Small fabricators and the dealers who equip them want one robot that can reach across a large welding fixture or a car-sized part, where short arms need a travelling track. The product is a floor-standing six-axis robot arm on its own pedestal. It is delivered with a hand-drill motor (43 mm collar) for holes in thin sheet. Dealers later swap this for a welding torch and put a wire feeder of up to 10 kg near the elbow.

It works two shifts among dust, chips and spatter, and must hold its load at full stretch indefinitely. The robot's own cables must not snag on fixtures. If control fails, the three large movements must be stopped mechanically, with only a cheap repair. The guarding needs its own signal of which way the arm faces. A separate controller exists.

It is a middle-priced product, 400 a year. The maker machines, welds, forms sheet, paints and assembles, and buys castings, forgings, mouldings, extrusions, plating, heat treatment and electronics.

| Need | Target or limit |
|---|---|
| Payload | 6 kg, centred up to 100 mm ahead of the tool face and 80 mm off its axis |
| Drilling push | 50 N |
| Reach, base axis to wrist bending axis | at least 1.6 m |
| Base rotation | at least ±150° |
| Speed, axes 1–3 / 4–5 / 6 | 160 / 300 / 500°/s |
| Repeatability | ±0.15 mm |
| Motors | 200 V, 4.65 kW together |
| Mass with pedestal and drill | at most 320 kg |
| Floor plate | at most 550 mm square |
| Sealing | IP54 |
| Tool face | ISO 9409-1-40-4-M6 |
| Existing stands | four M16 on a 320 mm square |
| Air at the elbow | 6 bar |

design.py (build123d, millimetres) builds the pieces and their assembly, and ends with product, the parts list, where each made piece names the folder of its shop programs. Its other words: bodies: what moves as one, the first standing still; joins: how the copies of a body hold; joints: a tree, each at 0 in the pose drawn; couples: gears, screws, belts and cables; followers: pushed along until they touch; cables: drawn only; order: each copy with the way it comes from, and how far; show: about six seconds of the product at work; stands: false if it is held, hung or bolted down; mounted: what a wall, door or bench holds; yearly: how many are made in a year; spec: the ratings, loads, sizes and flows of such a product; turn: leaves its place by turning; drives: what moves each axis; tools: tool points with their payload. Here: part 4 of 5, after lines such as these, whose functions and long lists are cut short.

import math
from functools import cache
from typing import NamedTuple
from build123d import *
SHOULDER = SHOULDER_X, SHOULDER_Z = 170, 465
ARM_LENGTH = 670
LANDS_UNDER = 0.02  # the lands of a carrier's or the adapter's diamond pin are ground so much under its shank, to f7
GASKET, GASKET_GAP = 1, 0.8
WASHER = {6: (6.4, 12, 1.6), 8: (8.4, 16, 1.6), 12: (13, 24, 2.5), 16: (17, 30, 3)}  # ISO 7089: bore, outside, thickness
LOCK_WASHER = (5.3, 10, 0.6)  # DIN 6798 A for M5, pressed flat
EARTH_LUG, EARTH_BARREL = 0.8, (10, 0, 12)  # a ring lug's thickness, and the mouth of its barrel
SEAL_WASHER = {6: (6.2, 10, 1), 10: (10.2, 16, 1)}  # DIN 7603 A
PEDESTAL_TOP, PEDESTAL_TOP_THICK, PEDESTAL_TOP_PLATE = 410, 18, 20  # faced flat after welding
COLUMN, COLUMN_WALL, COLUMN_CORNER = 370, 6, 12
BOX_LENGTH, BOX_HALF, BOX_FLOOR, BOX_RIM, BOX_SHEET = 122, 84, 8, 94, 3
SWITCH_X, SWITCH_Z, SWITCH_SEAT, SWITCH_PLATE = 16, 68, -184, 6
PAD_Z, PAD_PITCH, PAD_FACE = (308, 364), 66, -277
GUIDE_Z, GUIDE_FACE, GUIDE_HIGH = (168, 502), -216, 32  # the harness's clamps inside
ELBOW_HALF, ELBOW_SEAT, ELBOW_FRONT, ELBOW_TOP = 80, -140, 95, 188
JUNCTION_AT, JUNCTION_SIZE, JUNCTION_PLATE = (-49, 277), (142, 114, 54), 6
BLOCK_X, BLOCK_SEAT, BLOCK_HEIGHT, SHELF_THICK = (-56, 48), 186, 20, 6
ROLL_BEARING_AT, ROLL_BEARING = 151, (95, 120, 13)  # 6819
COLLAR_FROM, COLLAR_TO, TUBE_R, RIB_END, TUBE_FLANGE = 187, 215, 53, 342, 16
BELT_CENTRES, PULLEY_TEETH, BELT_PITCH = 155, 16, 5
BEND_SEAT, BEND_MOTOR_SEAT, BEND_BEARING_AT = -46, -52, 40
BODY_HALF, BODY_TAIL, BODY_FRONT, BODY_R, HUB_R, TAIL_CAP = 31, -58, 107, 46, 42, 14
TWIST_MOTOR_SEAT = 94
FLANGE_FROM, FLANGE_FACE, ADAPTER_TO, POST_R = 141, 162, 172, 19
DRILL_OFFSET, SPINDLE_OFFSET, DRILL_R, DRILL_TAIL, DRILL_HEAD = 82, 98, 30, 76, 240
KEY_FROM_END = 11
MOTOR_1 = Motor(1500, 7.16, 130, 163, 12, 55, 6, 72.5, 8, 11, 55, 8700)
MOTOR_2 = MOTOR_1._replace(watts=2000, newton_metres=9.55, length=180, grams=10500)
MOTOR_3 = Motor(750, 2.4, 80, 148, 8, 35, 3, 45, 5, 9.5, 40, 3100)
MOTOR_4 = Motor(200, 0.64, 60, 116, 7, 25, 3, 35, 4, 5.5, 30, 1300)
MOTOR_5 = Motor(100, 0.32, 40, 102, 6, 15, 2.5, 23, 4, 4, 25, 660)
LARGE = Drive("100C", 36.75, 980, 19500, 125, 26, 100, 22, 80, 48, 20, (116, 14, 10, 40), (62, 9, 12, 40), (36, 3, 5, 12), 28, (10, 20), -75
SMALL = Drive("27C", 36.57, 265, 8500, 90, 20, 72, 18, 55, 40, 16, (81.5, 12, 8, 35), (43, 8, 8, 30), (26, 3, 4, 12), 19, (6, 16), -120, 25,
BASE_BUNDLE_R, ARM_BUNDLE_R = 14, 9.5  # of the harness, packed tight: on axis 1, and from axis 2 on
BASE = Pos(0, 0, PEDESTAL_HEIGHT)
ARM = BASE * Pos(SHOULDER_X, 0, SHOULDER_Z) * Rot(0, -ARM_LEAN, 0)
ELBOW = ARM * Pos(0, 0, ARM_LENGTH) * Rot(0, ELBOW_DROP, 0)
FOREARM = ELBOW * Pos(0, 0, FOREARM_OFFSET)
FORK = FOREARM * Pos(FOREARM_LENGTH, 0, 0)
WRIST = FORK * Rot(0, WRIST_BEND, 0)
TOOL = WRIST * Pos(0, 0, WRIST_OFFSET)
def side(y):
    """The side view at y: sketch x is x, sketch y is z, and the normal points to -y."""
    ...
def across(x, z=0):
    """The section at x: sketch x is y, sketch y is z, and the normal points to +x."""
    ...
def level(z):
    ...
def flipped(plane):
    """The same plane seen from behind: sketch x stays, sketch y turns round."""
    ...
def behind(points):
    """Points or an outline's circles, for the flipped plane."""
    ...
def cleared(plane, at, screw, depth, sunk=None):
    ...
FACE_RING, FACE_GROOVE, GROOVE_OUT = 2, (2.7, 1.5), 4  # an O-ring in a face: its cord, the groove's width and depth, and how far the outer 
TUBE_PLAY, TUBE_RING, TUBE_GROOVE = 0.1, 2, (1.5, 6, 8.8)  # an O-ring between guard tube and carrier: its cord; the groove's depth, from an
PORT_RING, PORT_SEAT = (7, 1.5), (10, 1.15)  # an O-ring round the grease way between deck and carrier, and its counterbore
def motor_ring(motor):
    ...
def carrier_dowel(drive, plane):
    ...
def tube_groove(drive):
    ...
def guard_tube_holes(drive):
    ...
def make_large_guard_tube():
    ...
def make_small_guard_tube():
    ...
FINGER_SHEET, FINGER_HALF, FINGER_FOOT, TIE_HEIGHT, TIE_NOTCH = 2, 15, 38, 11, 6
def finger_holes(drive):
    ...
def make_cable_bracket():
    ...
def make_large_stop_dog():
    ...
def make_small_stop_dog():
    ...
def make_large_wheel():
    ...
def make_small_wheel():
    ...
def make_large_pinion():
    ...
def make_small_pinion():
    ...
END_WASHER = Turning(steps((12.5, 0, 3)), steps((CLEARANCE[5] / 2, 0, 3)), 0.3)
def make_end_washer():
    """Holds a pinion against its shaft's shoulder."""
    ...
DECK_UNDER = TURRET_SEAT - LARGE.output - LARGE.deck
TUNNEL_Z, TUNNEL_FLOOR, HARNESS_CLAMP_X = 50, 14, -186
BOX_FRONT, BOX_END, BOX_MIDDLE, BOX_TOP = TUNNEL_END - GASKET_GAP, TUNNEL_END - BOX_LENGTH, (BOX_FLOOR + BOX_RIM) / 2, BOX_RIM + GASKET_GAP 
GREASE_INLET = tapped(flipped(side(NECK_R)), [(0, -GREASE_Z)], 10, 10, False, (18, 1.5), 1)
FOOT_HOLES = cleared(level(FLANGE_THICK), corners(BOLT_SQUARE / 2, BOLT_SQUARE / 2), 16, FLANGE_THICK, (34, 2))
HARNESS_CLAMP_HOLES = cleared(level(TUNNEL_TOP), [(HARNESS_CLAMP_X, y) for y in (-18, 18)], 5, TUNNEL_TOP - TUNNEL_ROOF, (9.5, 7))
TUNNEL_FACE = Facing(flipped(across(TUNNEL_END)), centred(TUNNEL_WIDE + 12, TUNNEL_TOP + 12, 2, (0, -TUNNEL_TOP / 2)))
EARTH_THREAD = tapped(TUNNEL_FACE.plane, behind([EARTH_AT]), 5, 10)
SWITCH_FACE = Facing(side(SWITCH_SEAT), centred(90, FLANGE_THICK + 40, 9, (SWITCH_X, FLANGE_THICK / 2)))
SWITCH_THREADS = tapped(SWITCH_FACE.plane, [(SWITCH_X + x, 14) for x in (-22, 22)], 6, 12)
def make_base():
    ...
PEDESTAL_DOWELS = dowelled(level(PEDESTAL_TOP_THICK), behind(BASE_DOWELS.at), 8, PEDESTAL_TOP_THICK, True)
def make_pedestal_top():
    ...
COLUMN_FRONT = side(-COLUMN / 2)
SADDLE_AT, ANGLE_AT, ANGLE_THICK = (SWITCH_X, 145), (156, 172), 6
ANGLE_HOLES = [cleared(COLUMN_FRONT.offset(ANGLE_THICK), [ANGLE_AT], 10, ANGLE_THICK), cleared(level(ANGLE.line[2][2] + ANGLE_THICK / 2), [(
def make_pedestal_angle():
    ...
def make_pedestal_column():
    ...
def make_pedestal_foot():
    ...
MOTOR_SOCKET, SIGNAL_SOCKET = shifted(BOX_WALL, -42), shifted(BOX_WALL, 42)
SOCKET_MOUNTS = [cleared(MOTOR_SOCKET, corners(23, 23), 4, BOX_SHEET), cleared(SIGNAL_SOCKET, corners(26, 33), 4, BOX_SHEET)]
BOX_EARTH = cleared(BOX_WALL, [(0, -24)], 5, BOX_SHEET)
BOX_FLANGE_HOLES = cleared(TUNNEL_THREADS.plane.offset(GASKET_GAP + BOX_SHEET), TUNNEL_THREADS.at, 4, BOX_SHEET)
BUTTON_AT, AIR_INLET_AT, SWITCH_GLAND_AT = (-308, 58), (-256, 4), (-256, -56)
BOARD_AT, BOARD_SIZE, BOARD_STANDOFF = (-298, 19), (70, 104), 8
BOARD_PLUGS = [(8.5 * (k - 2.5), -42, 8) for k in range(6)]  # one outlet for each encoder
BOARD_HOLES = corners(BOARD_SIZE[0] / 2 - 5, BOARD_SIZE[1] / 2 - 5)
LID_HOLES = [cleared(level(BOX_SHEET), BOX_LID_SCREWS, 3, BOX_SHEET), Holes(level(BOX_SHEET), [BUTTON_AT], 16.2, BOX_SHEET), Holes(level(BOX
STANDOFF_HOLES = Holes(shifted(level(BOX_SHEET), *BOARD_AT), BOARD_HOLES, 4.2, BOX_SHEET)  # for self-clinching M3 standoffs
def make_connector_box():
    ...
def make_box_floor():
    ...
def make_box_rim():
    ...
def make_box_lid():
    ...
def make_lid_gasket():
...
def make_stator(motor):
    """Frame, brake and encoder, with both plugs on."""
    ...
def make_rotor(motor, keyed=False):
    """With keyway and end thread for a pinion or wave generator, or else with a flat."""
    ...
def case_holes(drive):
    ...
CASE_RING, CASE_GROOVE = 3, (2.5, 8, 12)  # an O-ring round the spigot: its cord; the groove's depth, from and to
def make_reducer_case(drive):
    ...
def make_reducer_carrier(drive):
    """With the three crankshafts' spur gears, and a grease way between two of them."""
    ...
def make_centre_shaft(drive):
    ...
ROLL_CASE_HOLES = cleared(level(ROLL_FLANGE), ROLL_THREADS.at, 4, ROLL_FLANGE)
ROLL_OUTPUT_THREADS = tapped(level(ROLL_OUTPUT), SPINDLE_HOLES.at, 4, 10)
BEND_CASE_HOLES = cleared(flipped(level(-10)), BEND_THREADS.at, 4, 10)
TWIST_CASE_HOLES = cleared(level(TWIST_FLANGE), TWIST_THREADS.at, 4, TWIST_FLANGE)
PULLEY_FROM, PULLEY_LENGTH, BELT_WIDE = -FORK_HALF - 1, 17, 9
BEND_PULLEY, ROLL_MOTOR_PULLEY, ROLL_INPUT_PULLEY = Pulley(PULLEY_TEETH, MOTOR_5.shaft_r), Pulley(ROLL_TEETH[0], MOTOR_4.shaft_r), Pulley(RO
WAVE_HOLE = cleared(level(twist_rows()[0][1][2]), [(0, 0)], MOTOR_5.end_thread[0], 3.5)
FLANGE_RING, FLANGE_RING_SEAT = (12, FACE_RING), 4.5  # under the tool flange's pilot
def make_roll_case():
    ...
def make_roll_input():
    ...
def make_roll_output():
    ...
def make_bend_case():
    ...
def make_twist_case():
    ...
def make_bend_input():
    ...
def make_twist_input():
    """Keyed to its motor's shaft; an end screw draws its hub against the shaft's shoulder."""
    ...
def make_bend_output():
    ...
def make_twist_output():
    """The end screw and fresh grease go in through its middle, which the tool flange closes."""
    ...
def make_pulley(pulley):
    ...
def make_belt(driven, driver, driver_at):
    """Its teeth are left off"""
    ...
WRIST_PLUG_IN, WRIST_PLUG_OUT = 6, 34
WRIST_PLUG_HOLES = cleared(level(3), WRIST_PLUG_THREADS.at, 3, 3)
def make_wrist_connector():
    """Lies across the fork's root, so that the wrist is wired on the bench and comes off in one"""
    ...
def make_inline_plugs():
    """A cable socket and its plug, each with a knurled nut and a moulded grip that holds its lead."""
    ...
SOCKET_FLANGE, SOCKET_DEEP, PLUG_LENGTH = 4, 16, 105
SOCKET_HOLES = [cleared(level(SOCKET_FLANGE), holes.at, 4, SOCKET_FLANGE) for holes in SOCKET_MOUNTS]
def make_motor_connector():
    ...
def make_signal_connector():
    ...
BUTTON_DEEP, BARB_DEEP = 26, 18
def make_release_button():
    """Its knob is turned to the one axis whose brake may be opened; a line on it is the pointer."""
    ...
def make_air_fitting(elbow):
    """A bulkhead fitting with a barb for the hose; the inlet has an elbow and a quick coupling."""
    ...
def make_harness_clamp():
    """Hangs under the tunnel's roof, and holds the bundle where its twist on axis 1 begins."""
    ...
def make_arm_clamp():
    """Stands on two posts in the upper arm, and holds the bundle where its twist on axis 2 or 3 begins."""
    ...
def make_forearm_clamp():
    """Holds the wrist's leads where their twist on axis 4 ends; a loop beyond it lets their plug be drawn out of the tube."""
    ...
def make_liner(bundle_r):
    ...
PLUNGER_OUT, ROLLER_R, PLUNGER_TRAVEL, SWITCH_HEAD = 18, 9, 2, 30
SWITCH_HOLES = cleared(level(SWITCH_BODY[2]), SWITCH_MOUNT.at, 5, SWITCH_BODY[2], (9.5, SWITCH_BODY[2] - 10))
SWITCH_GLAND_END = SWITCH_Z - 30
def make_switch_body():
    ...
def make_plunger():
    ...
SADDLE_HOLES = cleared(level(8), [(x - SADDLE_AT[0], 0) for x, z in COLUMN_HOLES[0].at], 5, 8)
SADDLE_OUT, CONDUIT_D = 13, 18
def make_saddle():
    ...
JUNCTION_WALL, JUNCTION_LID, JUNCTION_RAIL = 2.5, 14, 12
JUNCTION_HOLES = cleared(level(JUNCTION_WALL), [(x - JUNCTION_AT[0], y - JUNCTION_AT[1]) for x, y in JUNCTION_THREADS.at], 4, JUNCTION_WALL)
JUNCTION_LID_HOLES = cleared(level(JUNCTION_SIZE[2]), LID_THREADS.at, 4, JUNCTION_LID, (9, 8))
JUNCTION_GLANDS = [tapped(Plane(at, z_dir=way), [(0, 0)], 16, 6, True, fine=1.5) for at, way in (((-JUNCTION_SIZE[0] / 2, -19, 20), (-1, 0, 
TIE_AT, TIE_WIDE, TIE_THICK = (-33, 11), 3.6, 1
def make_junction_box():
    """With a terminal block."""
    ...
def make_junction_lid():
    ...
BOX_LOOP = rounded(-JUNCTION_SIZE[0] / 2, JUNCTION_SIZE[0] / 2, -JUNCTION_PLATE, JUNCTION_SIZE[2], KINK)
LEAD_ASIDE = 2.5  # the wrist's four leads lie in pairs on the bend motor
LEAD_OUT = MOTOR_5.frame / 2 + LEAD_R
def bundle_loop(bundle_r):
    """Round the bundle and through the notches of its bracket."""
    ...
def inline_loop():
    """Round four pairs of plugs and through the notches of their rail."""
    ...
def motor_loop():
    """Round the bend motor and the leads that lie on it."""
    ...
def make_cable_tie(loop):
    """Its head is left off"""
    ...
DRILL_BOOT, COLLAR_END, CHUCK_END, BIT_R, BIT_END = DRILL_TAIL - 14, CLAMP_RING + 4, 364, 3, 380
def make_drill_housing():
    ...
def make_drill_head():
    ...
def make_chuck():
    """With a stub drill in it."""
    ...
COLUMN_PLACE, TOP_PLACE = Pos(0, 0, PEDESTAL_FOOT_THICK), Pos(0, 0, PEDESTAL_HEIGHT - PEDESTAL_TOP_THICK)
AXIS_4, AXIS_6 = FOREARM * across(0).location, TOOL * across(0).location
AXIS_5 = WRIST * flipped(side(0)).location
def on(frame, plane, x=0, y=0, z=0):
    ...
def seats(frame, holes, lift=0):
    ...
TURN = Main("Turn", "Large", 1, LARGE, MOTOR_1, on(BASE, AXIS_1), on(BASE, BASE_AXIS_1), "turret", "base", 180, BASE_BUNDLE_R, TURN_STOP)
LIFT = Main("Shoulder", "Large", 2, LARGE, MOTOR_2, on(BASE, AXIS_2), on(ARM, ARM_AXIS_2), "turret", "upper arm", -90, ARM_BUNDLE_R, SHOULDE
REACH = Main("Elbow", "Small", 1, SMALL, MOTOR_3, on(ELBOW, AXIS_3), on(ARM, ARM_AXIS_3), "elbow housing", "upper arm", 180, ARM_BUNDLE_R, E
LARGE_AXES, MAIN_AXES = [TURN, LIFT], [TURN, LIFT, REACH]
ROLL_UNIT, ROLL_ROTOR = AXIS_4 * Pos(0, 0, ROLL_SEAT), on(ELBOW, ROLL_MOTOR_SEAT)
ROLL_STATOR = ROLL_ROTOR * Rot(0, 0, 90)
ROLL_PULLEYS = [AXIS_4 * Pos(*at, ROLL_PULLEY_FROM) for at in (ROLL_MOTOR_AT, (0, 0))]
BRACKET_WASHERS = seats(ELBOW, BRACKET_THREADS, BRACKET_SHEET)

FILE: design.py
WRIST_PLUG = on(FORK, FORK_SPIGOT.plane)
BEND_MOTOR, TWIST_MOTOR = on(FORK, side(BEND_MOTOR_SEAT), *BEND_MOTOR_AT), AXIS_6 * Pos(0, 0, TWIST_MOTOR_SEAT)
TWIST_UNIT = on(WRIST, TWIST)
PLUG_RAIL, FOREARM_CLAMP = on(ELBOW, RAIL), FOREARM * Pos(ANCHOR_X, ANCHOR_Y, 0) * Rot(0, 90, 0)
RAIL_TOP = PLUG_RAIL * Pos(0, 0, FINGER_SHEET)
RAIL_LOOPS = [RAIL_TOP * Pos(x, 0, 0) * Rot(0, 90, 0) for x in RAIL_TIES]
WRIST_LEADS = [(plug, way) for plug in (0, 1) for way in (-1, 1)]  # power or encoder, of motor 5 or 6
INLINE_PLUGS = {(plug, way): RAIL_TOP * Pos(INLINE_X, (1 - 2 * plug) * INLINE_R, (2 + way) * INLINE_R) * Rot(0, 90, 0) for plug, way in WRIST_LEADS}
PULLEYS = [on(FORK, side(PULLEY_FROM), *at) for at in (BEND_MOTOR_AT, (0, 0))]
WASHER_THICK = END_WASHER.outside[-1][1]
END_WASHERS = [axis.pinion * Rot(180, 0, 0) for axis in MAIN_AXES]

# A cover lies one squeezed gasket above its seat
COVER, SEALED = Pos(0, 0, GASKET_GAP), Pos(0, 0, (GASKET_GAP - GASKET) / 2)
OVAL_SEATS = [*[on(ARM, window) for window in ARM_WINDOWS], on(BASE, FAR_WINDOW)]
WRIST_SEATS = [on(FORK, face.plane) for face in FORK_SIDES]
HOOD_SEAT, ELBOW_COVER_SEAT, TAIL_SEAT = on(BASE, HATCH), on(ELBOW, ELBOW_FAR.plane), on(WRIST, TAIL_FACE.plane)
REAR_SEAT, BOX_SEAT, LID_SEAT = on(ELBOW, REAR), on(BASE, TUNNEL_FACE.plane), BASE * Pos(0, 0, BOX_RIM)
STRIPS = [on(ARM, side(PAD_FACE), 0, z) for z in PAD_Z]
HARNESS_CLAMP = on(BASE, across(HARNESS_CLAMP_X, TUNNEL_Z))
GUIDE_Y = GUIDE_FACE - GUIDE_HIGH / 2
ARM_CLAMPS = [ARM * Pos(0, GUIDE_Y, z) for z in GUIDE_Z]

FLOOR_PLACE = BASE * Pos(0, 0, BOX_FLOOR)
BOARD = FLOOR_PLACE * Pos(*BOARD_AT, BOARD_STANDOFF)
SOCKETS = [on(BASE, MOTOR_SOCKET), on(BASE, SIGNAL_SOCKET)]
BUTTON, AIR_INLET = BASE * Pos(*BUTTON_AT, BOX_TOP), BASE * Pos(*AIR_INLET_AT, BOX_TOP)
AIR_OUTLET = seats(ELBOW_COVER_SEAT * COVER, AIR_OUTLET_THREAD)[0]
UNDER_PANEL = Pos(0, 0, -BOX_SHEET) * Rot(180, 0, 0)
BOX_NUTS = [seat * UNDER_PANEL for holes in SOCKET_MOUNTS for seat in seats(BASE, holes)]
SWITCH, SADDLE = on(BASE, SWITCH_BACK), on(COLUMN_PLACE, COLUMN_FRONT, *SADDLE_AT)
JUNCTION_BOX, SHELF_PLACE = on(ELBOW, JUNCTION), ELBOW * Pos(0, 0, BLOCK_SEAT + BLOCK_HEIGHT)
GLANDS = [FLOOR_PLACE * Pos(*SWITCH_GLAND_AT) * Rot(180, 0, 0), *seats(BASE, MAINS_THREAD), *[on(JUNCTION_BOX, gland.plane) for gland in JUNCTION_GLANDS]]


# Each earth lead has a screw of its own, and a serrated washer under its lug that bites through the paint
EARTH_SEATS = [seats(BASE, EARTH_THREAD)[0], seats(BASE, BOX_EARTH)[0] * UNDER_PANEL * Rot(0, 0, -90), seats(ARM, ARM_EARTH)[0] * Rot(0, 0, -60), seats(SHELF_PLACE, SHELF_EARTH)[0] * Rot(0, 0, -90)]
EARTH_LUGS = [seat * Pos(0, 0, LOCK_WASHER[2]) for seat in EARTH_SEATS]
ON_LUGS = [lug * Pos(0, 0, EARTH_LUG) for lug in EARTH_LUGS]


class Dowel(NamedTuple):
    body: str
    host: str  # the piece that it is pressed into
    d: int
    length: int
    place: Location
    shank: float = None  # of a diamond pin: the round end that is pressed in


def axis_dowel(axis):
    """The recess centres the carrier, and a diamond pin only clocks it: it is pressed in with its lands facing along the bolt circle."""
    (d, length), hole = axis.drive.dowel, carrier_dowel(axis.drive, Plane.XY)
    return Dowel(axis.driven, axis.driven.capitalize(), d, length, seats(axis.carrier, hole, -hole.depth)[0] * Rot(0, 0, axis.drive.dowel_angle), hole.depth)


# From the pedestal to the tool's post, each link is clocked to the next
BASE_PINS = seats(TOP_PLACE, PEDESTAL_DOWELS, -PEDESTAL_TOP_THICK)
DIAMOND_PIN = BASE_PINS[1] * Rot(0, 0, math.degrees(math.atan2(*PEDESTAL_DOWELS.at[1][::-1])))
DOWELS = {
    "Base dowel": Dowel("base", "Pedestal top", 8, 40, BASE_PINS[0]),
    **{f"{axis.name} dowel": axis_dowel(axis) for axis in MAIN_AXES},
    "Spindle dowel": Dowel("forearm", "Spindle", 4, 12, seats(AXIS_4, SPINDLE_DOWEL, -7)[0]),
    "Collar dowel": Dowel("forearm", "Spindle", 6, 16, seats(AXIS_4, COLLAR_DOWEL, -18)[0]),
    "Fork dowel": Dowel("forearm", "Fork", 6, 16, seats(FORK, FORK_DOWEL, -FORK_DOWEL.depth)[0]),
    "Hub dowel": Dowel("wrist", "Wrist body", 6, 16, seats(WRIST, HUB_DOWEL, -HUB_DOWEL.depth)[0]),
    "Output dowel": Dowel("tool", "Tool flange", 4, 16, seats(AXIS_6, OUTPUT_DOWEL, -22)[0]),
    "Flange dowel": Dowel("tool", "Adapter", 6, 16, seats(AXIS_6, ADAPTER_DOWEL, 8 - ADAPTER_DOWEL.depth)[0] * Rot(180, 0, 90), 8),  # the elbow's pin again; its lands point down into the flange
    "Post dowel": Dowel("tool", "Adapter", 4, 16, seats(AXIS_6, POST_DOWEL, -10)[0]),
}


def dowel(name):
    pin = DOWELS[name]
    return pin.place * (make_diamond_pin(pin.d, pin.length, pin.shank, LANDS_UNDER) if pin.shank else make_dowel(pin.d, pin.length))


class Screws(NamedTuple):
    body: str
    standard: str
    d: int
    length: int
    seats: list
    finish: str = "blackened steel"


RED, DARK_GREY, GREY, BLACK_PAINT, ZINC_STEEL = "#c42b24 paint", "#424143 paint", "#a9a6a2 paint", "#1c1c1e paint", "zinc steel"
CAP, BUTTON_SCREW, PAN, GRUB = "ISO4762", "ISO7380", "ISO7045", "ISO4026"
SMALL_MOTOR_HOLES = cleared(flipped(level(-MOTOR_5.flange)), behind(SMALL_MOTOR_SCREWS), 4, MOTOR_5.flange)


def axis_screws(axis, washer):
    drive, bolt = axis.drive, axis.motor.bolt
    return {f"{axis.name} case screw": Screws(axis.housing, CAP, *drive.case_bolts[2:], seats(axis.case, case_holes(drive))),
            f"{axis.name} carrier screw": Screws(axis.driven, CAP, *drive.output_bolts[2:], axis.carrier_seats(WASHER[drive.output_bolts[2]][2])),
            f"{axis.name} tube screw": Screws(axis.driven, CAP, *drive.tube_bolts[2:], seats(axis.carrier, guard_tube_holes(drive))),
            f"{axis.name} motor screw": Screws(axis.housing, CAP, bolt, {8: 25, 5: 16}[bolt], seats(axis.rotor, motor_holes(axis.motor))),
            f"{axis.name} bracket screw": Screws(axis.housing, CAP, 4, 8, seats(axis.finger, finger_holes(drive))),
            f"{axis.name} dog screw": Screws(axis.housing, CAP, *axis.stop.dog.screw, seats(axis.dog, axis.stop.dog.holes)),
            f"{axis.name} vent plug": Screws(axis.vented, CAP, 6, 8, [axis.vent * Pos(0, 0, SEAL_WASHER[6][2])]),
            f"{axis.name} pinion screw": Screws(f"{axis.name.lower()} rotor", CAP, 5, 12, [washer * Pos(0, 0, WASHER_THICK)])}


# Socket cap screws are class 12.9. All but the plugs, earth screws and cover screws go in with thread lock
SCREWS = {
    **{name: screws for axis, washer in zip(MAIN_AXES, END_WASHERS) for name, screws in axis_screws(axis, washer).items()},
    "Foot bolt": Screws("base", CAP, 16, 45, seats(BASE, FOOT_HOLES, WASHER[16][2]), ZINC_STEEL),
    "Angle screw": Screws("base", CAP, 10, 20, seats(COLUMN_PLACE, ANGLE_HOLES[0]), ZINC_STEEL),
    "Saddle screw": Screws("base", CAP, 5, 16, seats(SADDLE, SADDLE_HOLES), ZINC_STEEL),
    "Earth screw": Screws("base", CAP, 5, 10, [ON_LUGS[0]], ZINC_STEEL),
    "Box earth screw": Screws("base", BUTTON_SCREW, 5, 12, seats(BASE, BOX_EARTH), ZINC_STEEL),
    "Arm earth screw": Screws("upper arm", CAP, 5, 10, [ON_LUGS[2]], ZINC_STEEL),
    "Shelf earth screw": Screws("elbow housing", CAP, 5, 8, [ON_LUGS[3]], ZINC_STEEL),
    "Harness clamp screw": Screws("base", CAP, 5, 20, seats(BASE, HARNESS_CLAMP_HOLES)),
    "Box screw": Screws("base", PAN, 4, 12, seats(BASE, BOX_FLANGE_HOLES), ZINC_STEEL),
    "Box lid screw": Screws("base", PAN, 3, 8, seats(LID_SEAT * COVER, LID_HOLES[0]), ZINC_STEEL),
    "Socket screw": Screws("base", PAN, 4, 12, [seat for socket, holes in zip(SOCKETS, SOCKET_HOLES) for seat in seats(socket, holes)], ZINC_STEEL),
    "Board screw": Screws("base", PAN, 3, 6, [BOARD * Pos(*at, 1.6) for at in BOARD_HOLES], ZINC_STEEL),
    "Switch plate screw": Screws("base", CAP, 6, 16, seats(BASE, SWITCH_THREADS, SWITCH_PLATE), ZINC_STEEL),
    "Switch screw": Screws("base", CAP, 5, 16, seats(SWITCH, SWITCH_HOLES), ZINC_STEEL),
    "Cam screw": Screws("turret", CAP, 6, 12, [seat for holes in (*CAM_TAB_HOLES, CAM_TONGUE_HOLE) for seat in seats(BASE, holes)]),
    "Buffer screw": Screws("turret", CAP, 10, 25, seats(BASE, BUFFER_THREAD, BUFFER_WEB)),
    "Turret cover screw": Screws("turret", BUTTON_SCREW, 5, 12, seats(HOOD_SEAT * COVER, HOOD_HOLES)),
    "Far cover screw": Screws("turret", BUTTON_SCREW, 5, 10, seats(OVAL_SEATS[2] * COVER, OVAL.holes)),
    "Arm cover screw": Screws("upper arm", BUTTON_SCREW, 5, 10, [seat for window in OVAL_SEATS[:2] for seat in seats(window * COVER, OVAL.holes)], ZINC_STEEL),
    "Strip screw": Screws("upper arm", CAP, 8, 20, seats(ARM, PAD_THREADS, STRIP_THICK), RED),
    "Guide screw": Screws("upper arm", CAP, 8, 45, seats(ARM, GUIDE_THREADS, GUIDE_HIGH)),
    "Arm plug": Screws("upper arm", GRUB, 8, 8, seats(ARM, TOOLING_THREADS)),
    "Drain plug": Screws("elbow housing", CAP, 10, 12, seats(ELBOW, PLUG_THREAD, SEAL_WASHER[10][2]), RED),
    "Blanking screw": Screws("elbow housing", GRUB, 6, 6, seats(ELBOW, SPARE_THREADS)),
    "Roll case screw": Screws("elbow housing", CAP, 4, 30, seats(ROLL_UNIT, ROLL_CASE_HOLES)),
    "Roll motor screw": Screws("elbow housing", CAP, 4, 10, seats(ROLL_ROTOR, motor_holes(MOTOR_4))),
    "Bracket screw": Screws("elbow housing", CAP, 6, 16, [washer * Pos(0, 0, WASHER[6][2]) for washer in BRACKET_WASHERS]),
    "Roll motor pulley screw": Screws("roll rotor", GRUB, 3, 6, seats(ROLL_PULLEYS[0], ROLL_MOTOR_PULLEY.thread)),
    "Roll input pulley screw": Screws("roll input", GRUB, 3, 6, seats(ROLL_PULLEYS[1], ROLL_INPUT_PULLEY.thread)),
    "Rail screw": Screws("elbow housing", BUTTON_SCREW, 5, 12, seats(PLUG_RAIL, RAIL_HOLES), ZINC_STEEL),
    "Rear cover screw": Screws("elbow housing", BUTTON_SCREW, 5, 10, seats(REAR_SEAT * COVER, REAR_HOLES), ZINC_STEEL),
    "Elbow cover screw": Screws("elbow housing", BUTTON_SCREW, 5, 12, seats(ELBOW_COVER_SEAT * COVER, ELBOW_COVER_HOLES), ZINC_STEEL),
    "Leg screw": Screws("elbow housing", CAP, 8, 16, seats(ELBOW, LEG_THREADS, JUNCTION_PLATE), RED),
    "Shelf screw": Screws("elbow housing", CAP, 8, 40, seats(ELBOW, BLOCK_THREADS, BLOCK_HEIGHT + SHELF_THICK)),
    "Junction screw": Screws("elbow housing", PAN, 4, 8, seats(JUNCTION_BOX, JUNCTION_HOLES), ZINC_STEEL),
    "Junction lid screw": Screws("elbow housing", PAN, 4, 16, seats(JUNCTION_BOX, JUNCTION_LID_HOLES)),

    "Spindle screw": Screws("forearm", CAP, 4, 16, seats(ROLL_UNIT, ROLL_OUTPUT_THREADS, SPINDLE_FLOOR)),
    "Collar screw": Screws("forearm", CAP, 6, 35, [AXIS_4 * Pos(*at, COLLAR_SEAT) for at in COLLAR_SCREWS], RED),
    "Forearm clamp screw": Screws("forearm", CAP, 5, 16, seats(FOREARM, ANCHOR_HOLES), RED),
    "Fork screw": Screws("forearm", CAP, 6, 30, seats(FORK, FORK_ROOT_THREADS, TUBE_FLANGE), RED),
    "Wrist connector screw": Screws("forearm", PAN, 3, 10, seats(WRIST_PLUG, WRIST_PLUG_HOLES), ZINC_STEEL),
    "Bend case screw": Screws("forearm", CAP, 4, 20, seats(on(FORK, BEND), BEND_CASE_HOLES)),
    "Bend motor screw": Screws("forearm", CAP, 4, 10, seats(BEND_MOTOR, SMALL_MOTOR_HOLES)),
    "Bend plate screw": Screws("forearm", CAP, 4, 12, seats(FORK, PLATE_THREADS, BEND_PLATE_THICK)),
    "Motor pulley screw": Screws("bend rotor", GRUB, 3, 6, seats(PULLEYS[0], BEND_PULLEY.thread)),
    "Input pulley screw": Screws("bend input", GRUB, 3, 6, seats(PULLEYS[1], BEND_PULLEY.thread)),
    "Wrist cover screw": Screws("forearm", BUTTON_SCREW, 4, 10, [seat for face in WRIST_SEATS for seat in seats(face * COVER, WRIST_COVER.holes)], ZINC_STEEL),
    "Hub screw": Screws("wrist", CAP, 4, 16, seats(WRIST, HUB_HOLES)),
    "Trunnion screw": Screws("wrist", CAP, 4, 30, seats(AXIS_5, TRUNNION_HOLES)),
    "Twist motor screw": Screws("wrist", CAP, 4, 12, seats(TWIST_MOTOR, SMALL_MOTOR_HOLES)),
    "Twist plate screw": Screws("wrist", CAP, 3, 12, seats(AXIS_6, TWIST_PLATE_HOLES[0])),
    "Wave generator screw": Screws("twist rotor", CAP, 3, 10, seats(TWIST_UNIT, WAVE_HOLE)),
    "Twist case screw": Screws("wrist", CAP, 4, 25, seats(TWIST_UNIT, TWIST_CASE_HOLES)),
    "Tail screw": Screws("wrist", CAP, 4, 16, seats(TAIL_SEAT, CAP_HOLES), ZINC_STEEL),
    "Flange screw": Screws("tool", CAP, 4, 20, seats(AXIS_6, FLANGE_HOLES)),
    "Adapter screw": Screws("tool", CAP, 6, 12, seats(AXIS_6, ADAPTER_HOLES)),
    "Post screw": Screws("tool", CAP, 4, 20, seats(AXIS_6, POST_HOLES), ZINC_STEEL),
    "Cross screw": Screws("tool", CAP, 8, 30, seats(AXIS_6, CROSS_HOLE)),
    "Pinch screw": Screws("tool", CAP, 6, 35, seats(AXIS_6, PINCH_HOLE)),
}


def screws(name):
    return [seat * make_screw(*SCREWS[name][1:4]) for seat in SCREWS[name].seats]


def all_at(places, piece):
    return [place * piece for place in places]


# The harness. A station is (body, point, direction).


def points(frame, *places):
    return [(frame * Pos(*place)).position for place in places]


def pointing(frame, way=(0, 0, 1)):
    return (frame * Pos(*way)).position - frame.position


def laid(body, radius, *knots):
    """The stations along straights between knots, with a bend of that radius at each."""
    ways = [(b - a).normalized() for a, b in zip(knots, knots[1:])]
    stations = [(body, knots[0], ways[0])]
    for knot, come, go in zip(knots[1:], ways, ways[1:]):
        reach = radius * math.tan(math.radians(come.get_angle(go)) / 2)
        stations += [(body, knot - come * reach, come), (body, knot + go * reach, go)]
    return [*stations, (body, knots[-1], ways[-1])]


def beside(stations, offset):
    """The stations of a cable that keeps its place in a bundle."""
    lane, before = [], stations[0][2]
    for body, point, way in stations:
        if before.cross(way).length > 1e-6:
            offset = offset.rotate(Axis((0, 0, 0), before.cross(way)), before.get_angle(way))
        lane.append((body, point + offset, way))
        before = way
    return lane


def onward(stations, radius, run, *knots, body=None):
    """Leaves the bundle: straight on for run, then round the knots."""
    last, point, way = stations[-1]
    return stations + laid(body or last, radius, point, point + way * run, *knots)[1:]


def into(stator, motor, plug, run):
    """The last two knots of a cable to a motor's power (0) or encoder (1) plug."""
    at, way = motor_plugs(motor)[plug]
    return points(stator, at - way * run, at)


# Axes 1 to 4 are passed on their centre lines, where the bundle twists
RAIL_RUN_Z = 60  # the wrist's leads run back under the plug rail
IN_BASE = laid("base", 45, *points(BASE, (HARNESS_CLAMP_X - 14, 0, TUNNEL_Z), (0, 0, TUNNEL_Z), (0, 0, DECK_UNDER - 6)))
IN_TURRET = laid("turret", 40, *points(BASE, (0, 0, 301), (0, 0, 432), (104, 0, 533), (SHOULDER_X, 0, SHOULDER_Z), (SHOULDER_X, -48, SHOULDER_Z)))
IN_ARM = laid("upper arm", 32, *points(ARM, (0, -212, 0), (0, -252, 0), (0, -252, 70), (0, GUIDE_Y, 140), (0, GUIDE_Y, ARM_LENGTH), (0, -192, ARM_LENGTH)))
IN_ELBOW = laid("elbow housing", 18, *points(ELBOW, (0, -48, 0), (0, -28, 0), (0, -28, RAIL_RUN_Z), (-60, -28, RAIL_RUN_Z)))
ON_AXIS_4 = laid("elbow housing", 20, *points(RAIL_TOP, (RAIL_TIES[2] - 2, 0, WRIST_BUNDLE_R)), *points(FOREARM, (ROLL_TUBE_FROM - 2, 0, 0)))
SERVICE_LOOP = [(ANCHOR_X + x, way * ANCHOR_Y, z) for x, way, z in ((-40, 1, 0), (75, 1, 0), (75, -1, 4), (21, -1, 12), (21, 1, 16), (95, 1, 16))]
IN_FOREARM = laid("forearm", 22, *points(FOREARM, (COLLAR_FROM + 10, 0, 0), (COLLAR_FROM + 50, 0, 0), *SERVICE_LOOP), *points(WRIST_PLUG, (0, 0, WRIST_PLUG_OUT + 19), (0, 0, WRIST_PLUG_OUT)))
TO_TURRET, TO_ARM = IN_BASE + IN_TURRET[:1], IN_BASE + IN_TURRET + IN_ARM[:1]
TO_ELBOW = IN_BASE + IN_TURRET + IN_ARM + IN_ELBOW[:1]
ARM_CABLES_AT, WRIST_LEADS_AT = (1.5, -4), (3.5, -0.5)  # where the arm's cables lie in the base's bundle, and the wrist's leads among the arm's


def in_bundle(trunk, y, z):
    """Along the bundle at y, z from its middle."""
    return beside(trunk, Vector(0, y, z))


def up_arm(trunk, y, z):
    return in_bundle(TO_TURRET, y + ARM_CABLES_AT[0], z + ARM_CABLES_AT[1]) + in_bundle(trunk, y, z)[len(TO_TURRET):]


def from_socket(socket, lane):
    _, y, z = lane[0][1] - IN_BASE[0][1]
    return [("base", points(SOCKETS[socket], (y, -z, -SOCKET_DEEP))[0], Vector(1, 0, 0)), *lane]


def roll_cable(plug, y, z):
    before, end = into(ROLL_STATOR, MOTOR_4, plug, 31 + 30 * plug)
    return onward(from_socket(plug, up_arm(TO_ELBOW, y, z)), 15, 18, *points(ELBOW, (-14 - 8 * plug, -12, 150)), before + pointing(ELBOW) * 44, before, end)


def wrist_trunk(plug, way):
    """One of the wrist's four leads, from the base to its plug on the rail."""
    lane = from_socket(plug, up_arm(TO_ELBOW + IN_ELBOW[1:], WRIST_LEADS_AT[0] - way * LEAD_R, WRIST_LEADS_AT[1] + (1 - 2 * plug) * LEAD_R))
    end, turn = points(INLINE_PLUGS[plug, way], (0, 0, -INLINE_LENGTH / 2), (0, 0, -INLINE_LENGTH / 2 - 16 - 7 * plug))
    x, y, _ = (ELBOW.inverse() * Pos(turn)).position
    z = (ELBOW.inverse() * Pos(lane[-1][1])).position.Z
    return onward(lane, 14, 10 - 3 * way, *points(ELBOW, (x + 30, y, z), (x, y, z)), turn, end)


def forearm_lead(plug, way):
    """And from there through axis 4 to the wrist's connector."""
    return [("elbow housing", points(INLINE_PLUGS[plug, way], (0, 0, INLINE_LENGTH / 2))[0], pointing(ELBOW, (1, 0, 0))), *beside(ON_AXIS_4 + IN_FOREARM, pointing(ELBOW, (0, way, 2 * plug - 1)) * LEAD_R)]


def battery_lead(k, encoder):
    """The battery pair of an encoder: from its own outlet on the board, and from the first clamp on inside the sleeve of the encoder's cable."""
    x, y, top = BOARD_PLUGS[k]
    aside = 2.5 * (len(BOARD_PLUGS) - k)
    return [*laid("base", 6.5, *points(BOARD, (x, y, top), (x, y, top + 7), (x + 8 + aside / 2, y - aside, top + 7), (50, y - aside, top + 7))), *encoder[1:]]


WRIST_LEADS_FROM = FORK_SPIGOT.plane.origin.X + WRIST_PLUG_IN


def bend_lead(plug):
    aside = (2 * plug - 1) * LEAD_ASIDE
    return laid("forearm", 12, *points(FORK, (WRIST_LEADS_FROM, -aside, -LEAD_OUT), (aside - BELT_CENTRES, -aside, -LEAD_OUT), (aside - BELT_CENTRES, 73, -LEAD_OUT)), *into(BEND_MOTOR, MOTOR_5, plug, 23))


def twist_lead(plug):
    aside = (2 * plug - 1) * LEAD_ASIDE
    in_fork = laid("forearm", 14, *points(FORK, (WRIST_LEADS_FROM, aside, LEAD_OUT), (-BELT_CENTRES - aside, aside, LEAD_OUT), (-BELT_CENTRES - aside, 72 + aside, LEAD_OUT), (0, 72 + aside, aside), (0, 55, aside)))
    return in_fork + laid("wrist", 12.5, *points(WRIST, (-aside, BODY_HALF - 5, 0), (-aside, aside / 2 - 12, 0), (-20, aside - 11, 36)), *into(TWIST_MOTOR, MOTOR_5, plug, 26))


def air_hose():
    lane = up_arm(TO_ELBOW, -2.5, 5.5)
    start = laid("base", 21, *points(AIR_INLET, (0, 0, -BARB_DEEP), (0, 0, -41)), lane[0][1])[:-1]
    return onward(start + lane, 21, 21, *points(ELBOW, (-10, -15, -66), (-130, 10, -66)), *points(AIR_OUTLET, (0, 0, -60), (0, 0, -BARB_DEEP)))


def mains_cable():
    """Outside the turret this and the tool line are coiled cords, which stretch as the arm moves; they are drawn plain"""
    inside = onward(from_socket(0, in_bundle(TO_TURRET, 8, 6.7)), 24, 29, *points(BASE, (-15, 90, 324), (MAINS_GLAND_AT[0], 90, MAINS_GLAND_AT[1])), *points(GLANDS[1], (0, 0, 30)))
    outside = onward(inside, 26, 32, *points(BASE, (-20, 205, 380), (-10, 190, 520), (-146, 185, 576), (-232, 175, 694)))
    return outside + laid("elbow housing", 40, *points(ELBOW, (-240, 150, -67), (-242, 110, 95), (-250, -30, 200)), *points(GLANDS[2], (0, 0, 90)), *points(JUNCTION_BOX, (-JUNCTION_RAIL, -19, 20)))


def tool_line():
    start = laid("elbow housing", 40, *points(JUNCTION_BOX, (JUNCTION_RAIL, -19, 20)), *points(GLANDS[3], (0, 0, 60)), *points(ELBOW, (190, -95, 230), (392, -70, 236), (466, -60, 268), (560, -40, 205), (690, 0, 180)))
    return start + laid("tool", 40, *points(FORK, (-60, 20, 95)), *points(TOOL, (-102, 0, DRILL_OFFSET), (DRILL_BOOT, 0, DRILL_OFFSET)))


def switch_conduit():
    y = SWITCH_SEAT - SWITCH_PLATE - PLUNGER_OUT
    return laid("base", 60, *points(BASE, (SWITCH_X, y, SWITCH_GLAND_END), (SWITCH_X, y, 26), (SWITCH_X, y - 13, -12)), *points(SADDLE, (0, 20, SADDLE_OUT), (0, -20, SADDLE_OUT)))


def switch_lead():
    low = -150
    return onward(switch_conduit(), 26, 40, *points(BASE, (SWITCH_GLAND_AT[0], -COLUMN / 2 - SADDLE_OUT, low), (*SWITCH_GLAND_AT, low), (*SWITCH_GLAND_AT, 44)), *points(SOCKETS[1], (-12, 10, -36), (-12, 10, -SOCKET_DEEP)))


def earth_bond():
    """From the junction box's terminal to the shelf."""
    return laid("elbow housing", 20, *points(JUNCTION_BOX, (JUNCTION_RAIL, 10, 20)), *points(GLANDS[4], (0, 0, -47), (0, 0, 48)), *points(ELBOW, (-92, -60, 376)), *onto(3, 38))


def onto(lug, run):
    """The last two knots of an earth lead."""
    return points(EARTH_LUGS[lug] * Pos(*EARTH_BARREL), (0, 0, run), (0, 0, 0))


def cable(d, finish, stations):
    return {"d": d, "finish": finish, "through": [[body, listed(point), listed(way)] for body, point, way in stations]}


def listed(vector):
    return [round(value, 3) + 0.0 for value in vector]


POWER, ENCODER, EARTH = "orange rubber", "green rubber", "yellow rubber"
PAST_HATCH = IN_BASE + IN_TURRET[:3]
ENCODER_RUNS = [
    (6, onward(from_socket(1, in_bundle(TO_TURRET, -10.5, -2.5)), 30, 20, *into(TURN.stator, MOTOR_1, 1, 30))),
    (6, onward(from_socket(1, in_bundle(TO_TURRET, 10.8, 0.5)), 22, 30, *points(BASE, (-4, 28, 415)), *into(LIFT.stator, MOTOR_2, 1, 20))),
    (5, onward(from_socket(1, up_arm(TO_ELBOW, -2, -6.5)), 22, 14, *into(REACH.stator, MOTOR_3, 1, 45))),
    (4, roll_cable(1, 3.5, -6.5)),
    *[(4, wrist_trunk(1, way)) for way in (-1, 1)],
]
CABLES = [
    cable(9, POWER, onward(from_socket(0, in_bundle(TO_TURRET, 0.5, 9.4)), 30, 14, *into(TURN.stator, MOTOR_1, 0, 14))),
    cable(9, POWER, onward(from_socket(0, in_bundle(TO_TURRET, -7.8, 5.4) + in_bundle(PAST_HATCH, -13, 5)[len(TO_TURRET):]), 30, 12, *into(LIFT.stator, MOTOR_2, 0, 38))),
    cable(7, POWER, onward(from_socket(0, up_arm(TO_ELBOW, -5.5, -1)), 22, 13, *into(REACH.stator, MOTOR_3, 0, 14))),
    cable(5, POWER, roll_cable(0, 3.5, 6)),
    *[cable(4, POWER, wrist_trunk(0, way)) for way in (-1, 1)],
    *[cable(d, ENCODER, run) for d, run in ENCODER_RUNS],
    *[cable(2, "red rubber", battery_lead(k, run)) for k, run in enumerate(sorted((run for d, run in ENCODER_RUNS), key=lambda run: run[1][1].Y))],
    *[cable(4, (POWER, ENCODER)[plug], forearm_lead(plug, way)) for plug, way in WRIST_LEADS],
    *[cable(4, finish, lead(plug)) for lead in (bend_lead, twist_lead) for plug, finish in enumerate((POWER, ENCODER))],
    cable(6, "blue plastic", air_hose()),
    cable(7, "#d8c8b0 rubber", mains_cable()),
    cable(7, "#d8c8b0 rubber", tool_line()),
    cable(5, "grey rubber", earth_bond()),
    cable(CONDUIT_D, "black rubber", switch_conduit()),
    cable(6, "black rubber", switch_lead()),
    cable(4, "black rubber", laid("base", 12, *points(BUTTON, (0, 0, -BUTTON_DEEP), (0, 0, -42)), *points(SOCKETS[1], (13, -5, -SOCKET_DEEP)))),
    cable(4, EARTH, laid("base", 14, *points(SOCKETS[0], (-14, -10, -SOCKET_DEEP), (-14, -10, -50)), *onto(0, 14))),
    cable(3, EARTH, laid("base", 9, *points(SOCKETS[0], (12, -12, -SOCKET_DEEP), (12, -12, -30)), *onto(1, 14.4))),
    cable(3, EARTH, onward(from_socket(0, up_arm(TO_ARM, -6.8, 4)), 10, 26, *onto(2, 12))),
]


if __name__ == "__main__":
    oval_cover = make_oval_cover()
    assembly = Compound(children=[
        Pos() * make_pedestal_foot(),  # Pedestal foot-1
        COLUMN_PLACE * make_pedestal_column(),  # Pedestal column-1
        TOP_PLACE * make_pedestal_top(),  # Pedestal top-1
        on(COLUMN_PLACE, COLUMN_FRONT, *ANGLE_AT, -COLUMN_WALL) * Rot(180, 0, 0) * make_weld_nut(),  # Weld nut-1
        COLUMN_PLACE * make_pedestal_angle(),  # Pedestal angle-1
        SADDLE * make_saddle(),  # Cable saddle-1
        dowel("Base dowel"),  # Base dowel-1
        DIAMOND_PIN * make_diamond_pin(8, 40, PEDESTAL_TOP_THICK),  # Diamond pin-1
        BASE * make_base(),  # Base-1
        *all_at(seats(BASE, FOOT_HOLES), make_washer(*WASHER[16])),  # Foot washer
        seats(BASE, GREASE_INLET)[0] * make_nipple(10, 11),  # Base nipple-1
        HARNESS_CLAMP * make_harness_clamp(),  # Harness clamp-1
        HARNESS_CLAMP * make_liner(BASE_BUNDLE_R),  # Harness clamp liner-1
        *screws("Harness clamp screw"),  # Harness clamp screw
        BASE * make_connector_box(),  # Connector box-1
        FLOOR_PLACE * make_box_floor(),  # Box floor-1
        LID_SEAT * Pos(0, 0, -BOX_SHEET) * make_box_rim(),  # Box rim-1
        BOX_SEAT * SEALED * make_box_gasket(),  # Box gasket-1
        LID_SEAT * SEALED * make_lid_gasket(),  # Lid gasket-1
        LID_SEAT * COVER * make_box_lid(),  # Box lid-1
        *all_at(seats(FLOOR_PLACE, STANDOFF_HOLES, -BOX_SHEET), make_washer(3, STANDOFF_HOLES.d, BOARD_STANDOFF)),  # Standoff
        BOARD * make_battery_board(),  # Battery board-1
        SOCKETS[0] * make_motor_connector(),  # Motor connector-1
        SOCKETS[1] * make_signal_connector(),  # Signal connector-1
        *all_at(BOX_NUTS, make_nut(4, 7, 3.2)),  # Box nut
        BUTTON * make_release_button(),  # Release button-1
        AIR_INLET * make_air_fitting(True),  # Air inlet-1
        AIR_INLET * UNDER_PANEL * make_nut(10, 16, 5),  # Air inlet nut-1
        *all_at([BUTTON * UNDER_PANEL, GLANDS[0] * UNDER_PANEL], make_nut(16, 24, 8)),  # Panel nut
        *all_at(GLANDS, make_gland()),  # Gland
        on(BASE, SWITCH_FACE.plane) * make_switch_plate(),  # Switch plate-1
        SWITCH * make_switch_body(),  # Zone switch-1
        SWITCH * make_plunger(),  # Switch plunger-1
        *screws("Foot bolt"),  # Foot bolt
        *screws("Angle screw"),  # Angle screw
        *screws("Saddle screw"),  # Saddle screw
        *all_at(EARTH_SEATS, make_washer(*LOCK_WASHER)),  # Earth lock washer
        *all_at(EARTH_LUGS, make_earth_lug()),  # Earth lug
        ON_LUGS[1] * make_nut(5, 8, 4.7),  # Earth nut-1
        *screws("Earth screw"),  # Earth screw
        *screws("Box earth screw"),  # Box earth screw
        *screws("Box screw"),  # Box screw
        *screws("Box lid screw"),  # Box lid screw
        *screws("Socket screw"),  # Socket screw
        *screws("Board screw"),  # Board screw
        *screws("Switch plate screw"),  # Switch plate screw
        *screws("Switch screw"),  # Switch screw
        BASE * make_turret(),  # Turret-1
        BASE * make_cam_ring(),  # Cam ring-1
        seats(BASE, BUFFER_THREAD)[0] * make_buffer(),  # Buffer-1
        *all_at(seats(BASE, EYE_THREADS), make_eyebolt()),  # Eyebolt
        HOOD_SEAT * SEALED * make_turret_gasket(),  # Turret gasket-1
        HOOD_SEAT * COVER * make_turret_cover(),  # Turret cover-1
        OVAL_SEATS[2] * COVER * oval_cover,  # Far cover-1
        *screws("Cam screw"),  # Cam screw
        *screws("Buffer screw"),  # Buffer screw
        *screws("Turret cover screw"),  # Turret cover screw
        *screws("Far cover screw"),  # Far cover screw
        *all_at([axis.case for axis in LARGE_AXES], make_reducer_case(LARGE)),  # Large reducer case
        *all_at([axis.carrier for axis in LARGE_AXES], make_reducer_carrier(LARGE)),  # Large reducer carrier
        *all_at([axis.case for axis in LARGE_AXES], make_centre_shaft(LARGE)),  # Large centre shaft
        *all_at([axis.case * Pos(0, 0, sum(CASE_GROOVE[1:]) / 2) for axis in LARGE_AXES], make_o_ring(2 * (LARGE.pilot_r - CASE_GROOVE[0]), CASE_RING)),  # Large case O-ring
        *all_at([axis.wheel_key for axis in LARGE_AXES], make_key(LARGE.key)),  # Large wheel key
        *all_at([axis.case * Pos(0, 0, LARGE.wheel_from) for axis in LARGE_AXES], make_large_wheel()),  # Large wheel
        *all_at([axis.bearing for axis in LARGE_AXES], make_bearing_ring(LARGE.bearing, False)),  # Large inner ring
        *all_at([axis.bearing for axis in LARGE_AXES], make_bearing_ring(LARGE.bearing, True)),  # Large outer ring
        *all_at([axis.carrier * Pos(0, 0, sum(tube_groove(LARGE)[1:]) / 2) for axis in LARGE_AXES], make_o_ring(2 * tube_groove(LARGE)[0], TUBE_RING)),  # Large tube O-ring
        *all_at([axis.case * Pos(0, 0, LARGE.seal_from) for axis in LARGE_AXES], make_lip_seal(LARGE.seal)),  # Large lip seal
        *all_at([axis.carrier for axis in LARGE_AXES], make_large_guard_tube()),  # Large guard tube
        *all_at([axis.carrier for axis in LARGE_AXES], make_edge_bush(LARGE)),  # Large edge bush
        *all_at([axis.pinion for axis in LARGE_AXES], make_large_pinion()),  # Large pinion
        *all_at([axis.motor_ring for axis in LARGE_AXES], make_o_ring(*motor_ring(LARGE.motor))),  # Large motor O-ring
        REACH.case * make_reducer_case(SMALL),  # Small reducer case-1
        REACH.carrier * make_reducer_carrier(SMALL),  # Small reducer carrier-1
        REACH.case * make_centre_shaft(SMALL),  # Small centre shaft-1
        REACH.case * Pos(0, 0, sum(CASE_GROOVE[1:]) / 2) * make_o_ring(2 * (SMALL.pilot_r - CASE_GROOVE[0]), CASE_RING),  # Small case O-ring-1
        REACH.wheel_key * make_key(SMALL.key),  # Small wheel key-1
        REACH.case * Pos(0, 0, SMALL.wheel_from) * make_small_wheel(),  # Small wheel-1
        REACH.bearing * make_bearing_ring(SMALL.bearing, False),  # Small inner ring-1
        REACH.bearing * make_bearing_ring(SMALL.bearing, True),  # Small outer ring-1
        REACH.case * Pos(0, 0, SMALL.seal_from) * make_lip_seal(SMALL.seal),  # Small lip seal-1
        REACH.carrier * make_small_guard_tube(),  # Small guard tube-1
        REACH.carrier * make_edge_bush(SMALL),  # Small edge bush-1
        REACH.carrier * Pos(0, 0, sum(tube_groove(SMALL)[1:]) / 2) * make_o_ring(2 * tube_groove(SMALL)[0], TUBE_RING),  # Small tube O-ring-1
        REACH.pinion * make_small_pinion(),  # Small pinion-1
        REACH.motor_ring * make_o_ring(*motor_ring(SMALL.motor)),  # Small motor O-ring-1
        TURN.stator * make_stator(MOTOR_1),  # Turn stator-1
        TURN.rotor * make_rotor(MOTOR_1, keyed=True),  # Turn rotor-1
        *screws("Turn case screw"),  # Turn case screw
        *all_at(TURN.carrier_seats(), make_washer(*WASHER[12])),  # Turn carrier washer
        *screws("Turn carrier screw"),  # Turn carrier screw
        *screws("Turn tube screw"),  # Turn tube screw
        *screws("Turn motor screw"),  # Turn motor screw
        *screws("Turn vent plug"),  # Turn vent plug
        *screws("Turn pinion screw"),  # Turn pinion screw
        LIFT.stator * make_stator(MOTOR_2),  # Shoulder stator-1
        LIFT.rotor * make_rotor(MOTOR_2, keyed=True),  # Shoulder rotor-1
        *screws("Shoulder case screw"),  # Shoulder case screw
        *all_at(LIFT.carrier_seats(), make_washer(*WASHER[12])),  # Shoulder carrier washer
        *screws("Shoulder carrier screw"),  # Shoulder carrier screw
        *screws("Shoulder tube screw"),  # Shoulder tube screw
        *screws("Shoulder motor screw"),  # Shoulder motor screw
        *screws("Shoulder vent plug"),  # Shoulder vent plug
        *screws("Shoulder pinion screw"),  # Shoulder pinion screw
        REACH.stator * make_stator(MOTOR_3),  # Elbow stator-1
        REACH.rotor * make_rotor(MOTOR_3, keyed=True),  # Elbow rotor-1
        *screws("Elbow case screw"),  # Elbow case screw
        *all_at(REACH.carrier_seats(), make_washer(*WASHER[8])),  # Elbow carrier washer
        *screws("Elbow carrier screw"),  # Elbow carrier screw
        *screws("Elbow tube screw"),  # Elbow tube screw
        *screws("Elbow motor screw"),  # Elbow motor screw
        *screws("Elbow vent plug"),  # Elbow vent plug
        *screws("Elbow pinion screw"),  # Elbow pinion screw
        *all_at([axis.motor_key for axis in MAIN_AXES], make_key(MOTOR_1.key)),  # Motor key
        *all_at(END_WASHERS, make_end_washer()),  # End washer
        *all_at([axis.dog for axis in LARGE_AXES], make_large_stop_dog()),  # Large stop dog
        REACH.dog * make_small_stop_dog(),  # Small stop dog-1
        *all_at([axis.dog * pad for axis in MAIN_AXES for pad in axis.stop.dog.pads], make_stop_pad()),  # Stop pad
        *screws("Turn dog screw"),  # Turn dog screw
        *screws("Shoulder dog screw"),  # Shoulder dog screw
        *screws("Elbow dog screw"),  # Elbow dog screw
        dowel("Turn dowel"),  # Turn dowel-1
        dowel("Shoulder dowel"),  # Shoulder dowel-1
        dowel("Elbow dowel"),  # Elbow dowel-1

        *all_at([LIFT.port, REACH.port], make_nipple(6, 7)),  # Grease nipple
        *all_at([axis.port_ring for axis in MAIN_AXES], make_o_ring(*PORT_RING)),  # Port O-ring
        *all_at([axis.vent for axis in MAIN_AXES], make_washer(*SEAL_WASHER[6])),  # Vent washer
        *all_at([axis.finger for axis in MAIN_AXES], make_cable_bracket()),  # Cable bracket
        TURN.finger * Pos(0, 0, TIE_HEIGHT) * make_cable_tie(bundle_loop(TURN.bundle_r)),  # Turn bundle tie-1
        LIFT.finger * Pos(0, 0, TIE_HEIGHT) * make_cable_tie(bundle_loop(LIFT.bundle_r)),  # Shoulder bundle tie-1
        REACH.finger * Pos(0, 0, TIE_HEIGHT) * make_cable_tie(bundle_loop(REACH.bundle_r)),  # Elbow bundle tie-1
        *screws("Turn bracket screw"),  # Turn bracket screw
        *screws("Shoulder bracket screw"),  # Shoulder bracket screw
        *screws("Elbow bracket screw"),  # Elbow bracket screw
        ARM * make_upper_arm(),  # Upper arm-1
        *all_at(STRIPS, make_clamp_strip()),  # Clamp strip
        *all_at(ARM_CLAMPS, make_arm_clamp()),  # Arm clamp
        *all_at(ARM_CLAMPS, make_liner(ARM_BUNDLE_R)),  # Arm clamp liner
        *all_at([seat * SEALED for seat in OVAL_SEATS], make_oval_gasket()),  # Oval gasket
        *all_at([seat * COVER for seat in OVAL_SEATS[:2]], oval_cover),  # Arm cover
        *screws("Strip screw"),  # Strip screw
        *screws("Guide screw"),  # Guide screw
        *screws("Arm earth screw"),  # Arm earth screw
        *screws("Arm plug"),  # Arm plug
        *screws("Arm cover screw"),  # Arm cover screw
        ELBOW * make_elbow_housing(),  # Elbow housing-1
        ELBOW_COVER_SEAT * SEALED * make_elbow_gasket(),  # Elbow gasket-1
        ELBOW_COVER_SEAT * COVER * make_elbow_cover(),  # Elbow cover-1
        REAR_SEAT * SEALED * make_rear_gasket(),  # Rear gasket-1
        REAR_SEAT * COVER * make_rear_cover(),  # Rear cover-1
        AIR_OUTLET * make_air_fitting(False),  # Air outlet-1
        on(ELBOW, side(-ELBOW_HALF)) * make_junction_plate(),  # Junction plate-1
        JUNCTION_BOX * make_junction_box(),  # Junction box-1
        JUNCTION_BOX * make_junction_lid(),  # Junction lid-1
        *all_at([on(JUNCTION_BOX, side(y)) for y in TIE_AT], make_cable_tie(BOX_LOOP)),  # Cable tie
        *all_at([ELBOW * Pos(x, 0, BLOCK_SEAT) for x in BLOCK_X], make_shelf_block()),  # Shelf block
        SHELF_PLACE * make_shelf(),  # Shelf-1
        *screws("Shelf earth screw"),  # Shelf earth screw
        seats(ELBOW, PLUG_THREAD)[0] * make_washer(*SEAL_WASHER[10]),  # Drain washer-1
        *screws("Drain plug"),  # Drain plug
        *screws("Blanking screw"),  # Blanking screw
        *screws("Elbow cover screw"),  # Elbow cover screw
        *screws("Rear cover screw"),  # Rear cover screw
        *screws("Leg screw"),  # Leg screw
        *screws("Shelf screw"),  # Shelf screw
        *screws("Junction screw"),  # Junction screw
        *screws("Junction lid screw"),  # Junction lid screw
        ELBOW * make_roll_motor_bracket(),  # Roll motor bracket-1
        *all_at(BRACKET_WASHERS, make_washer(*WASHER[6])),  # Bracket washer
        PLUG_RAIL * make_plug_rail(),  # Plug rail-1
        *screws("Rail screw"),  # Rail screw
        *all_at([INLINE_PLUGS[0, way] for way in (-1, 1)], make_inline_plugs()),  # Power plug pair
        *all_at([INLINE_PLUGS[1, way] for way in (-1, 1)], make_inline_plugs()),  # Encoder plug pair
        *all_at(RAIL_LOOPS[:2], make_cable_tie(inline_loop())),  # Plug tie
        RAIL_LOOPS[2] * make_cable_tie(bundle_loop(WRIST_BUNDLE_R)),  # Roll bundle tie-1
        ROLL_STATOR * make_stator(MOTOR_4),  # Roll stator-1
        ROLL_ROTOR * make_rotor(MOTOR_4),  # Roll rotor-1
        ROLL_PULLEYS[0] * make_pulley(ROLL_MOTOR_PULLEY),  # Roll motor pulley-1
        ROLL_PULLEYS[1] * make_pulley(ROLL_INPUT_PULLEY),  # Roll input pulley-1
        ROLL_PULLEYS[1] * make_belt(ROLL_INPUT_PULLEY, ROLL_MOTOR_PULLEY, ROLL_MOTOR_AT),  # Roll belt-1
        ROLL_UNIT * make_roll_case(),  # Roll unit case-1
        ROLL_UNIT * make_roll_input(),  # Roll unit input-1
        ROLL_UNIT * make_roll_output(),  # Roll unit output-1
        AXIS_4 * make_spindle(),  # Spindle-1
        AXIS_4 * make_roll_guard_tube(),  # Roll guard tube-1
        AXIS_4 * Pos(0, 0, ROLL_BEARING_AT) * make_bearing_ring(ROLL_BEARING, False),  # Roll inner ring-1
        AXIS_4 * Pos(0, 0, ROLL_BEARING_AT) * make_bearing_ring(ROLL_BEARING, True),  # Roll outer ring-1
        AXIS_4 * Pos(0, 0, ROLL_BEARING_AT - 3) * make_circlip(SPINDLE_GROOVE[0], 8.6, 3, 3.5),  # Roll circlip-1
        dowel("Spindle dowel"),  # Spindle dowel-1
        dowel("Collar dowel"),  # Collar dowel-1
        *screws("Roll case screw"),  # Roll case screw
        *screws("Roll motor screw"),  # Roll motor screw
        *screws("Roll motor pulley screw"),  # Roll motor pulley screw
        *screws("Roll input pulley screw"),  # Roll input pulley screw
        *screws("Spindle screw"),  # Spindle screw
        *screws("Bracket screw"),  # Bracket screw
        FOREARM * make_forearm_tube(),  # Forearm tube-1
        FOREARM_CLAMP * make_forearm_clamp(),  # Forearm clamp-1
        FOREARM_CLAMP * make_liner(WRIST_BUNDLE_R),  # Forearm clamp liner-1
        *screws("Forearm clamp screw"),  # Forearm clamp screw
        FORK * make_fork(),  # Fork-1
        dowel("Fork dowel"),  # Fork dowel-1
        WRIST_PLUG * make_wrist_connector(),  # Wrist connector-1
        BEND_MOTOR * make_bend_motor_plate(),  # Bend motor plate-1
        BEND_MOTOR * make_stator(MOTOR_5),  # Bend stator-1
        BEND_MOTOR * make_rotor(MOTOR_5),  # Bend rotor-1
        on(FORK, side(20), *BEND_MOTOR_AT) * make_cable_tie(motor_loop()),  # Lead tie-1
        *all_at(PULLEYS, make_pulley(BEND_PULLEY)),  # Pulley
        PULLEYS[1] * make_belt(BEND_PULLEY, BEND_PULLEY, BEND_MOTOR_AT),  # Belt-1
        on(FORK, BEND) * make_bend_case(),  # Bend unit case-1
        on(FORK, BEND) * make_bend_input(),  # Bend unit input-1
        on(WRIST, BEND) * make_bend_output(),  # Bend unit output-1
        AXIS_5 * Pos(0, 0, BEND_BEARING_AT) * make_bearing_ring(BEND_BEARING, False),  # Bend inner ring-1
        AXIS_5 * Pos(0, 0, BEND_BEARING_AT) * make_bearing_ring(BEND_BEARING, True),  # Bend outer ring-1
        AXIS_5 * make_trunnion(),  # Trunnion-1
        on(AXIS_5, TRUNNION_THREAD.plane) * make_gland(leads=2),  # Trunnion gland-1
        on(AXIS_5, flipped(level(TRUNNION_END))) * make_trunnion_bush(),  # Trunnion bush-1
        AXIS_5 * Pos(0, 0, CIRCLIP_AT) * make_circlip(CIRCLIP_GROOVE[0], 5.1, 2, 2.5),  # Circlip-1
        *all_at([seat * SEALED for seat in WRIST_SEATS], make_wrist_gasket()),  # Wrist gasket
        *all_at([seat * COVER for seat in WRIST_SEATS], make_wrist_cover()),  # Wrist cover
        *screws("Collar screw"),  # Collar screw
        *screws("Fork screw"),  # Fork screw
        *screws("Wrist connector screw"),  # Wrist connector screw
        *screws("Bend case screw"),  # Bend case screw
        *screws("Bend motor screw"),  # Bend motor screw
        *screws("Bend plate screw"),  # Bend plate screw
        *screws("Motor pulley screw"),  # Motor pulley screw
        *screws("Input pulley screw"),  # Input pulley screw
        *screws("Wrist cover screw"),  # Wrist cover screw
        WRIST * make_wrist_body(),  # Wrist body-1
        dowel("Hub dowel"),  # Hub dowel-1
        TAIL_SEAT * make_tail_cap(),  # Tail cap-1
        AXIS_6 * make_twist_motor_plate(),  # Twist motor plate-1
        TWIST_MOTOR * make_stator(MOTOR_5),  # Twist stator-1
        TWIST_MOTOR * make_rotor(MOTOR_5, keyed=True),  # Twist rotor-1
        TWIST_MOTOR * Pos(MOTOR_5.shaft_r, 0, MOTOR_5.shaft - KEY_FROM_END) * make_key(MOTOR_5.key),  # Twist key-1
        *all_at([on(AXIS_6, groove.plane, z=FACE_GROOVE[1] / 2 - groove.depth) for groove in TWIST_PLATE_GROOVES], make_o_ring(*motor_ring(MOTOR_5))),  # Twist plate O-ring
        *screws("Wave generator screw"),  # Wave generator screw
        TWIST_UNIT * make_twist_case(),  # Twist unit case-1
        TWIST_UNIT * make_twist_input(),  # Twist unit input-1
        TWIST_UNIT * make_twist_output(),  # Twist unit output-1
        *screws("Hub screw"),  # Hub screw
        *screws("Trunnion screw"),  # Trunnion screw
        *screws("Twist motor screw"),  # Twist motor screw
        *screws("Twist plate screw"),  # Twist plate screw
        *screws("Twist case screw"),  # Twist case screw
        *screws("Tail screw"),  # Tail screw
        AXIS_6 * Pos(0, 0, FLANGE_FROM - FLANGE_RING_SEAT + FACE_GROOVE[1] / 2) * make_o_ring(*FLANGE_RING),  # Flange O-ring-1
        AXIS_6 * make_tool_flange(),  # Tool flange-1
        dowel("Output dowel"),  # Output dowel-1
        dowel("Flange dowel"),  # Flange dowel-1
        AXIS_6 * make_adapter(),  # Adapter-1
        dowel("Post dowel"),  # Post dowel-1
        AXIS_6 * make_post(),  # Post-1
        AXIS_6 * make_drill_clamp(),  # Drill clamp-1
        AXIS_6 * make_drill_housing(),  # Drill housing-1
        AXIS_6 * make_drill_head(),  # Drill gear head-1
        AXIS_6 * make_chuck(),  # Drill chuck-1
        *screws("Flange screw"),  # Flange screw
        *screws("Adapter screw"),  # Adapter screw
        *screws("Post screw"),  # Post screw
        *screws("Cross screw"),  # Cross screw
        *screws("Pinch screw"),  # Pinch screw
    ])
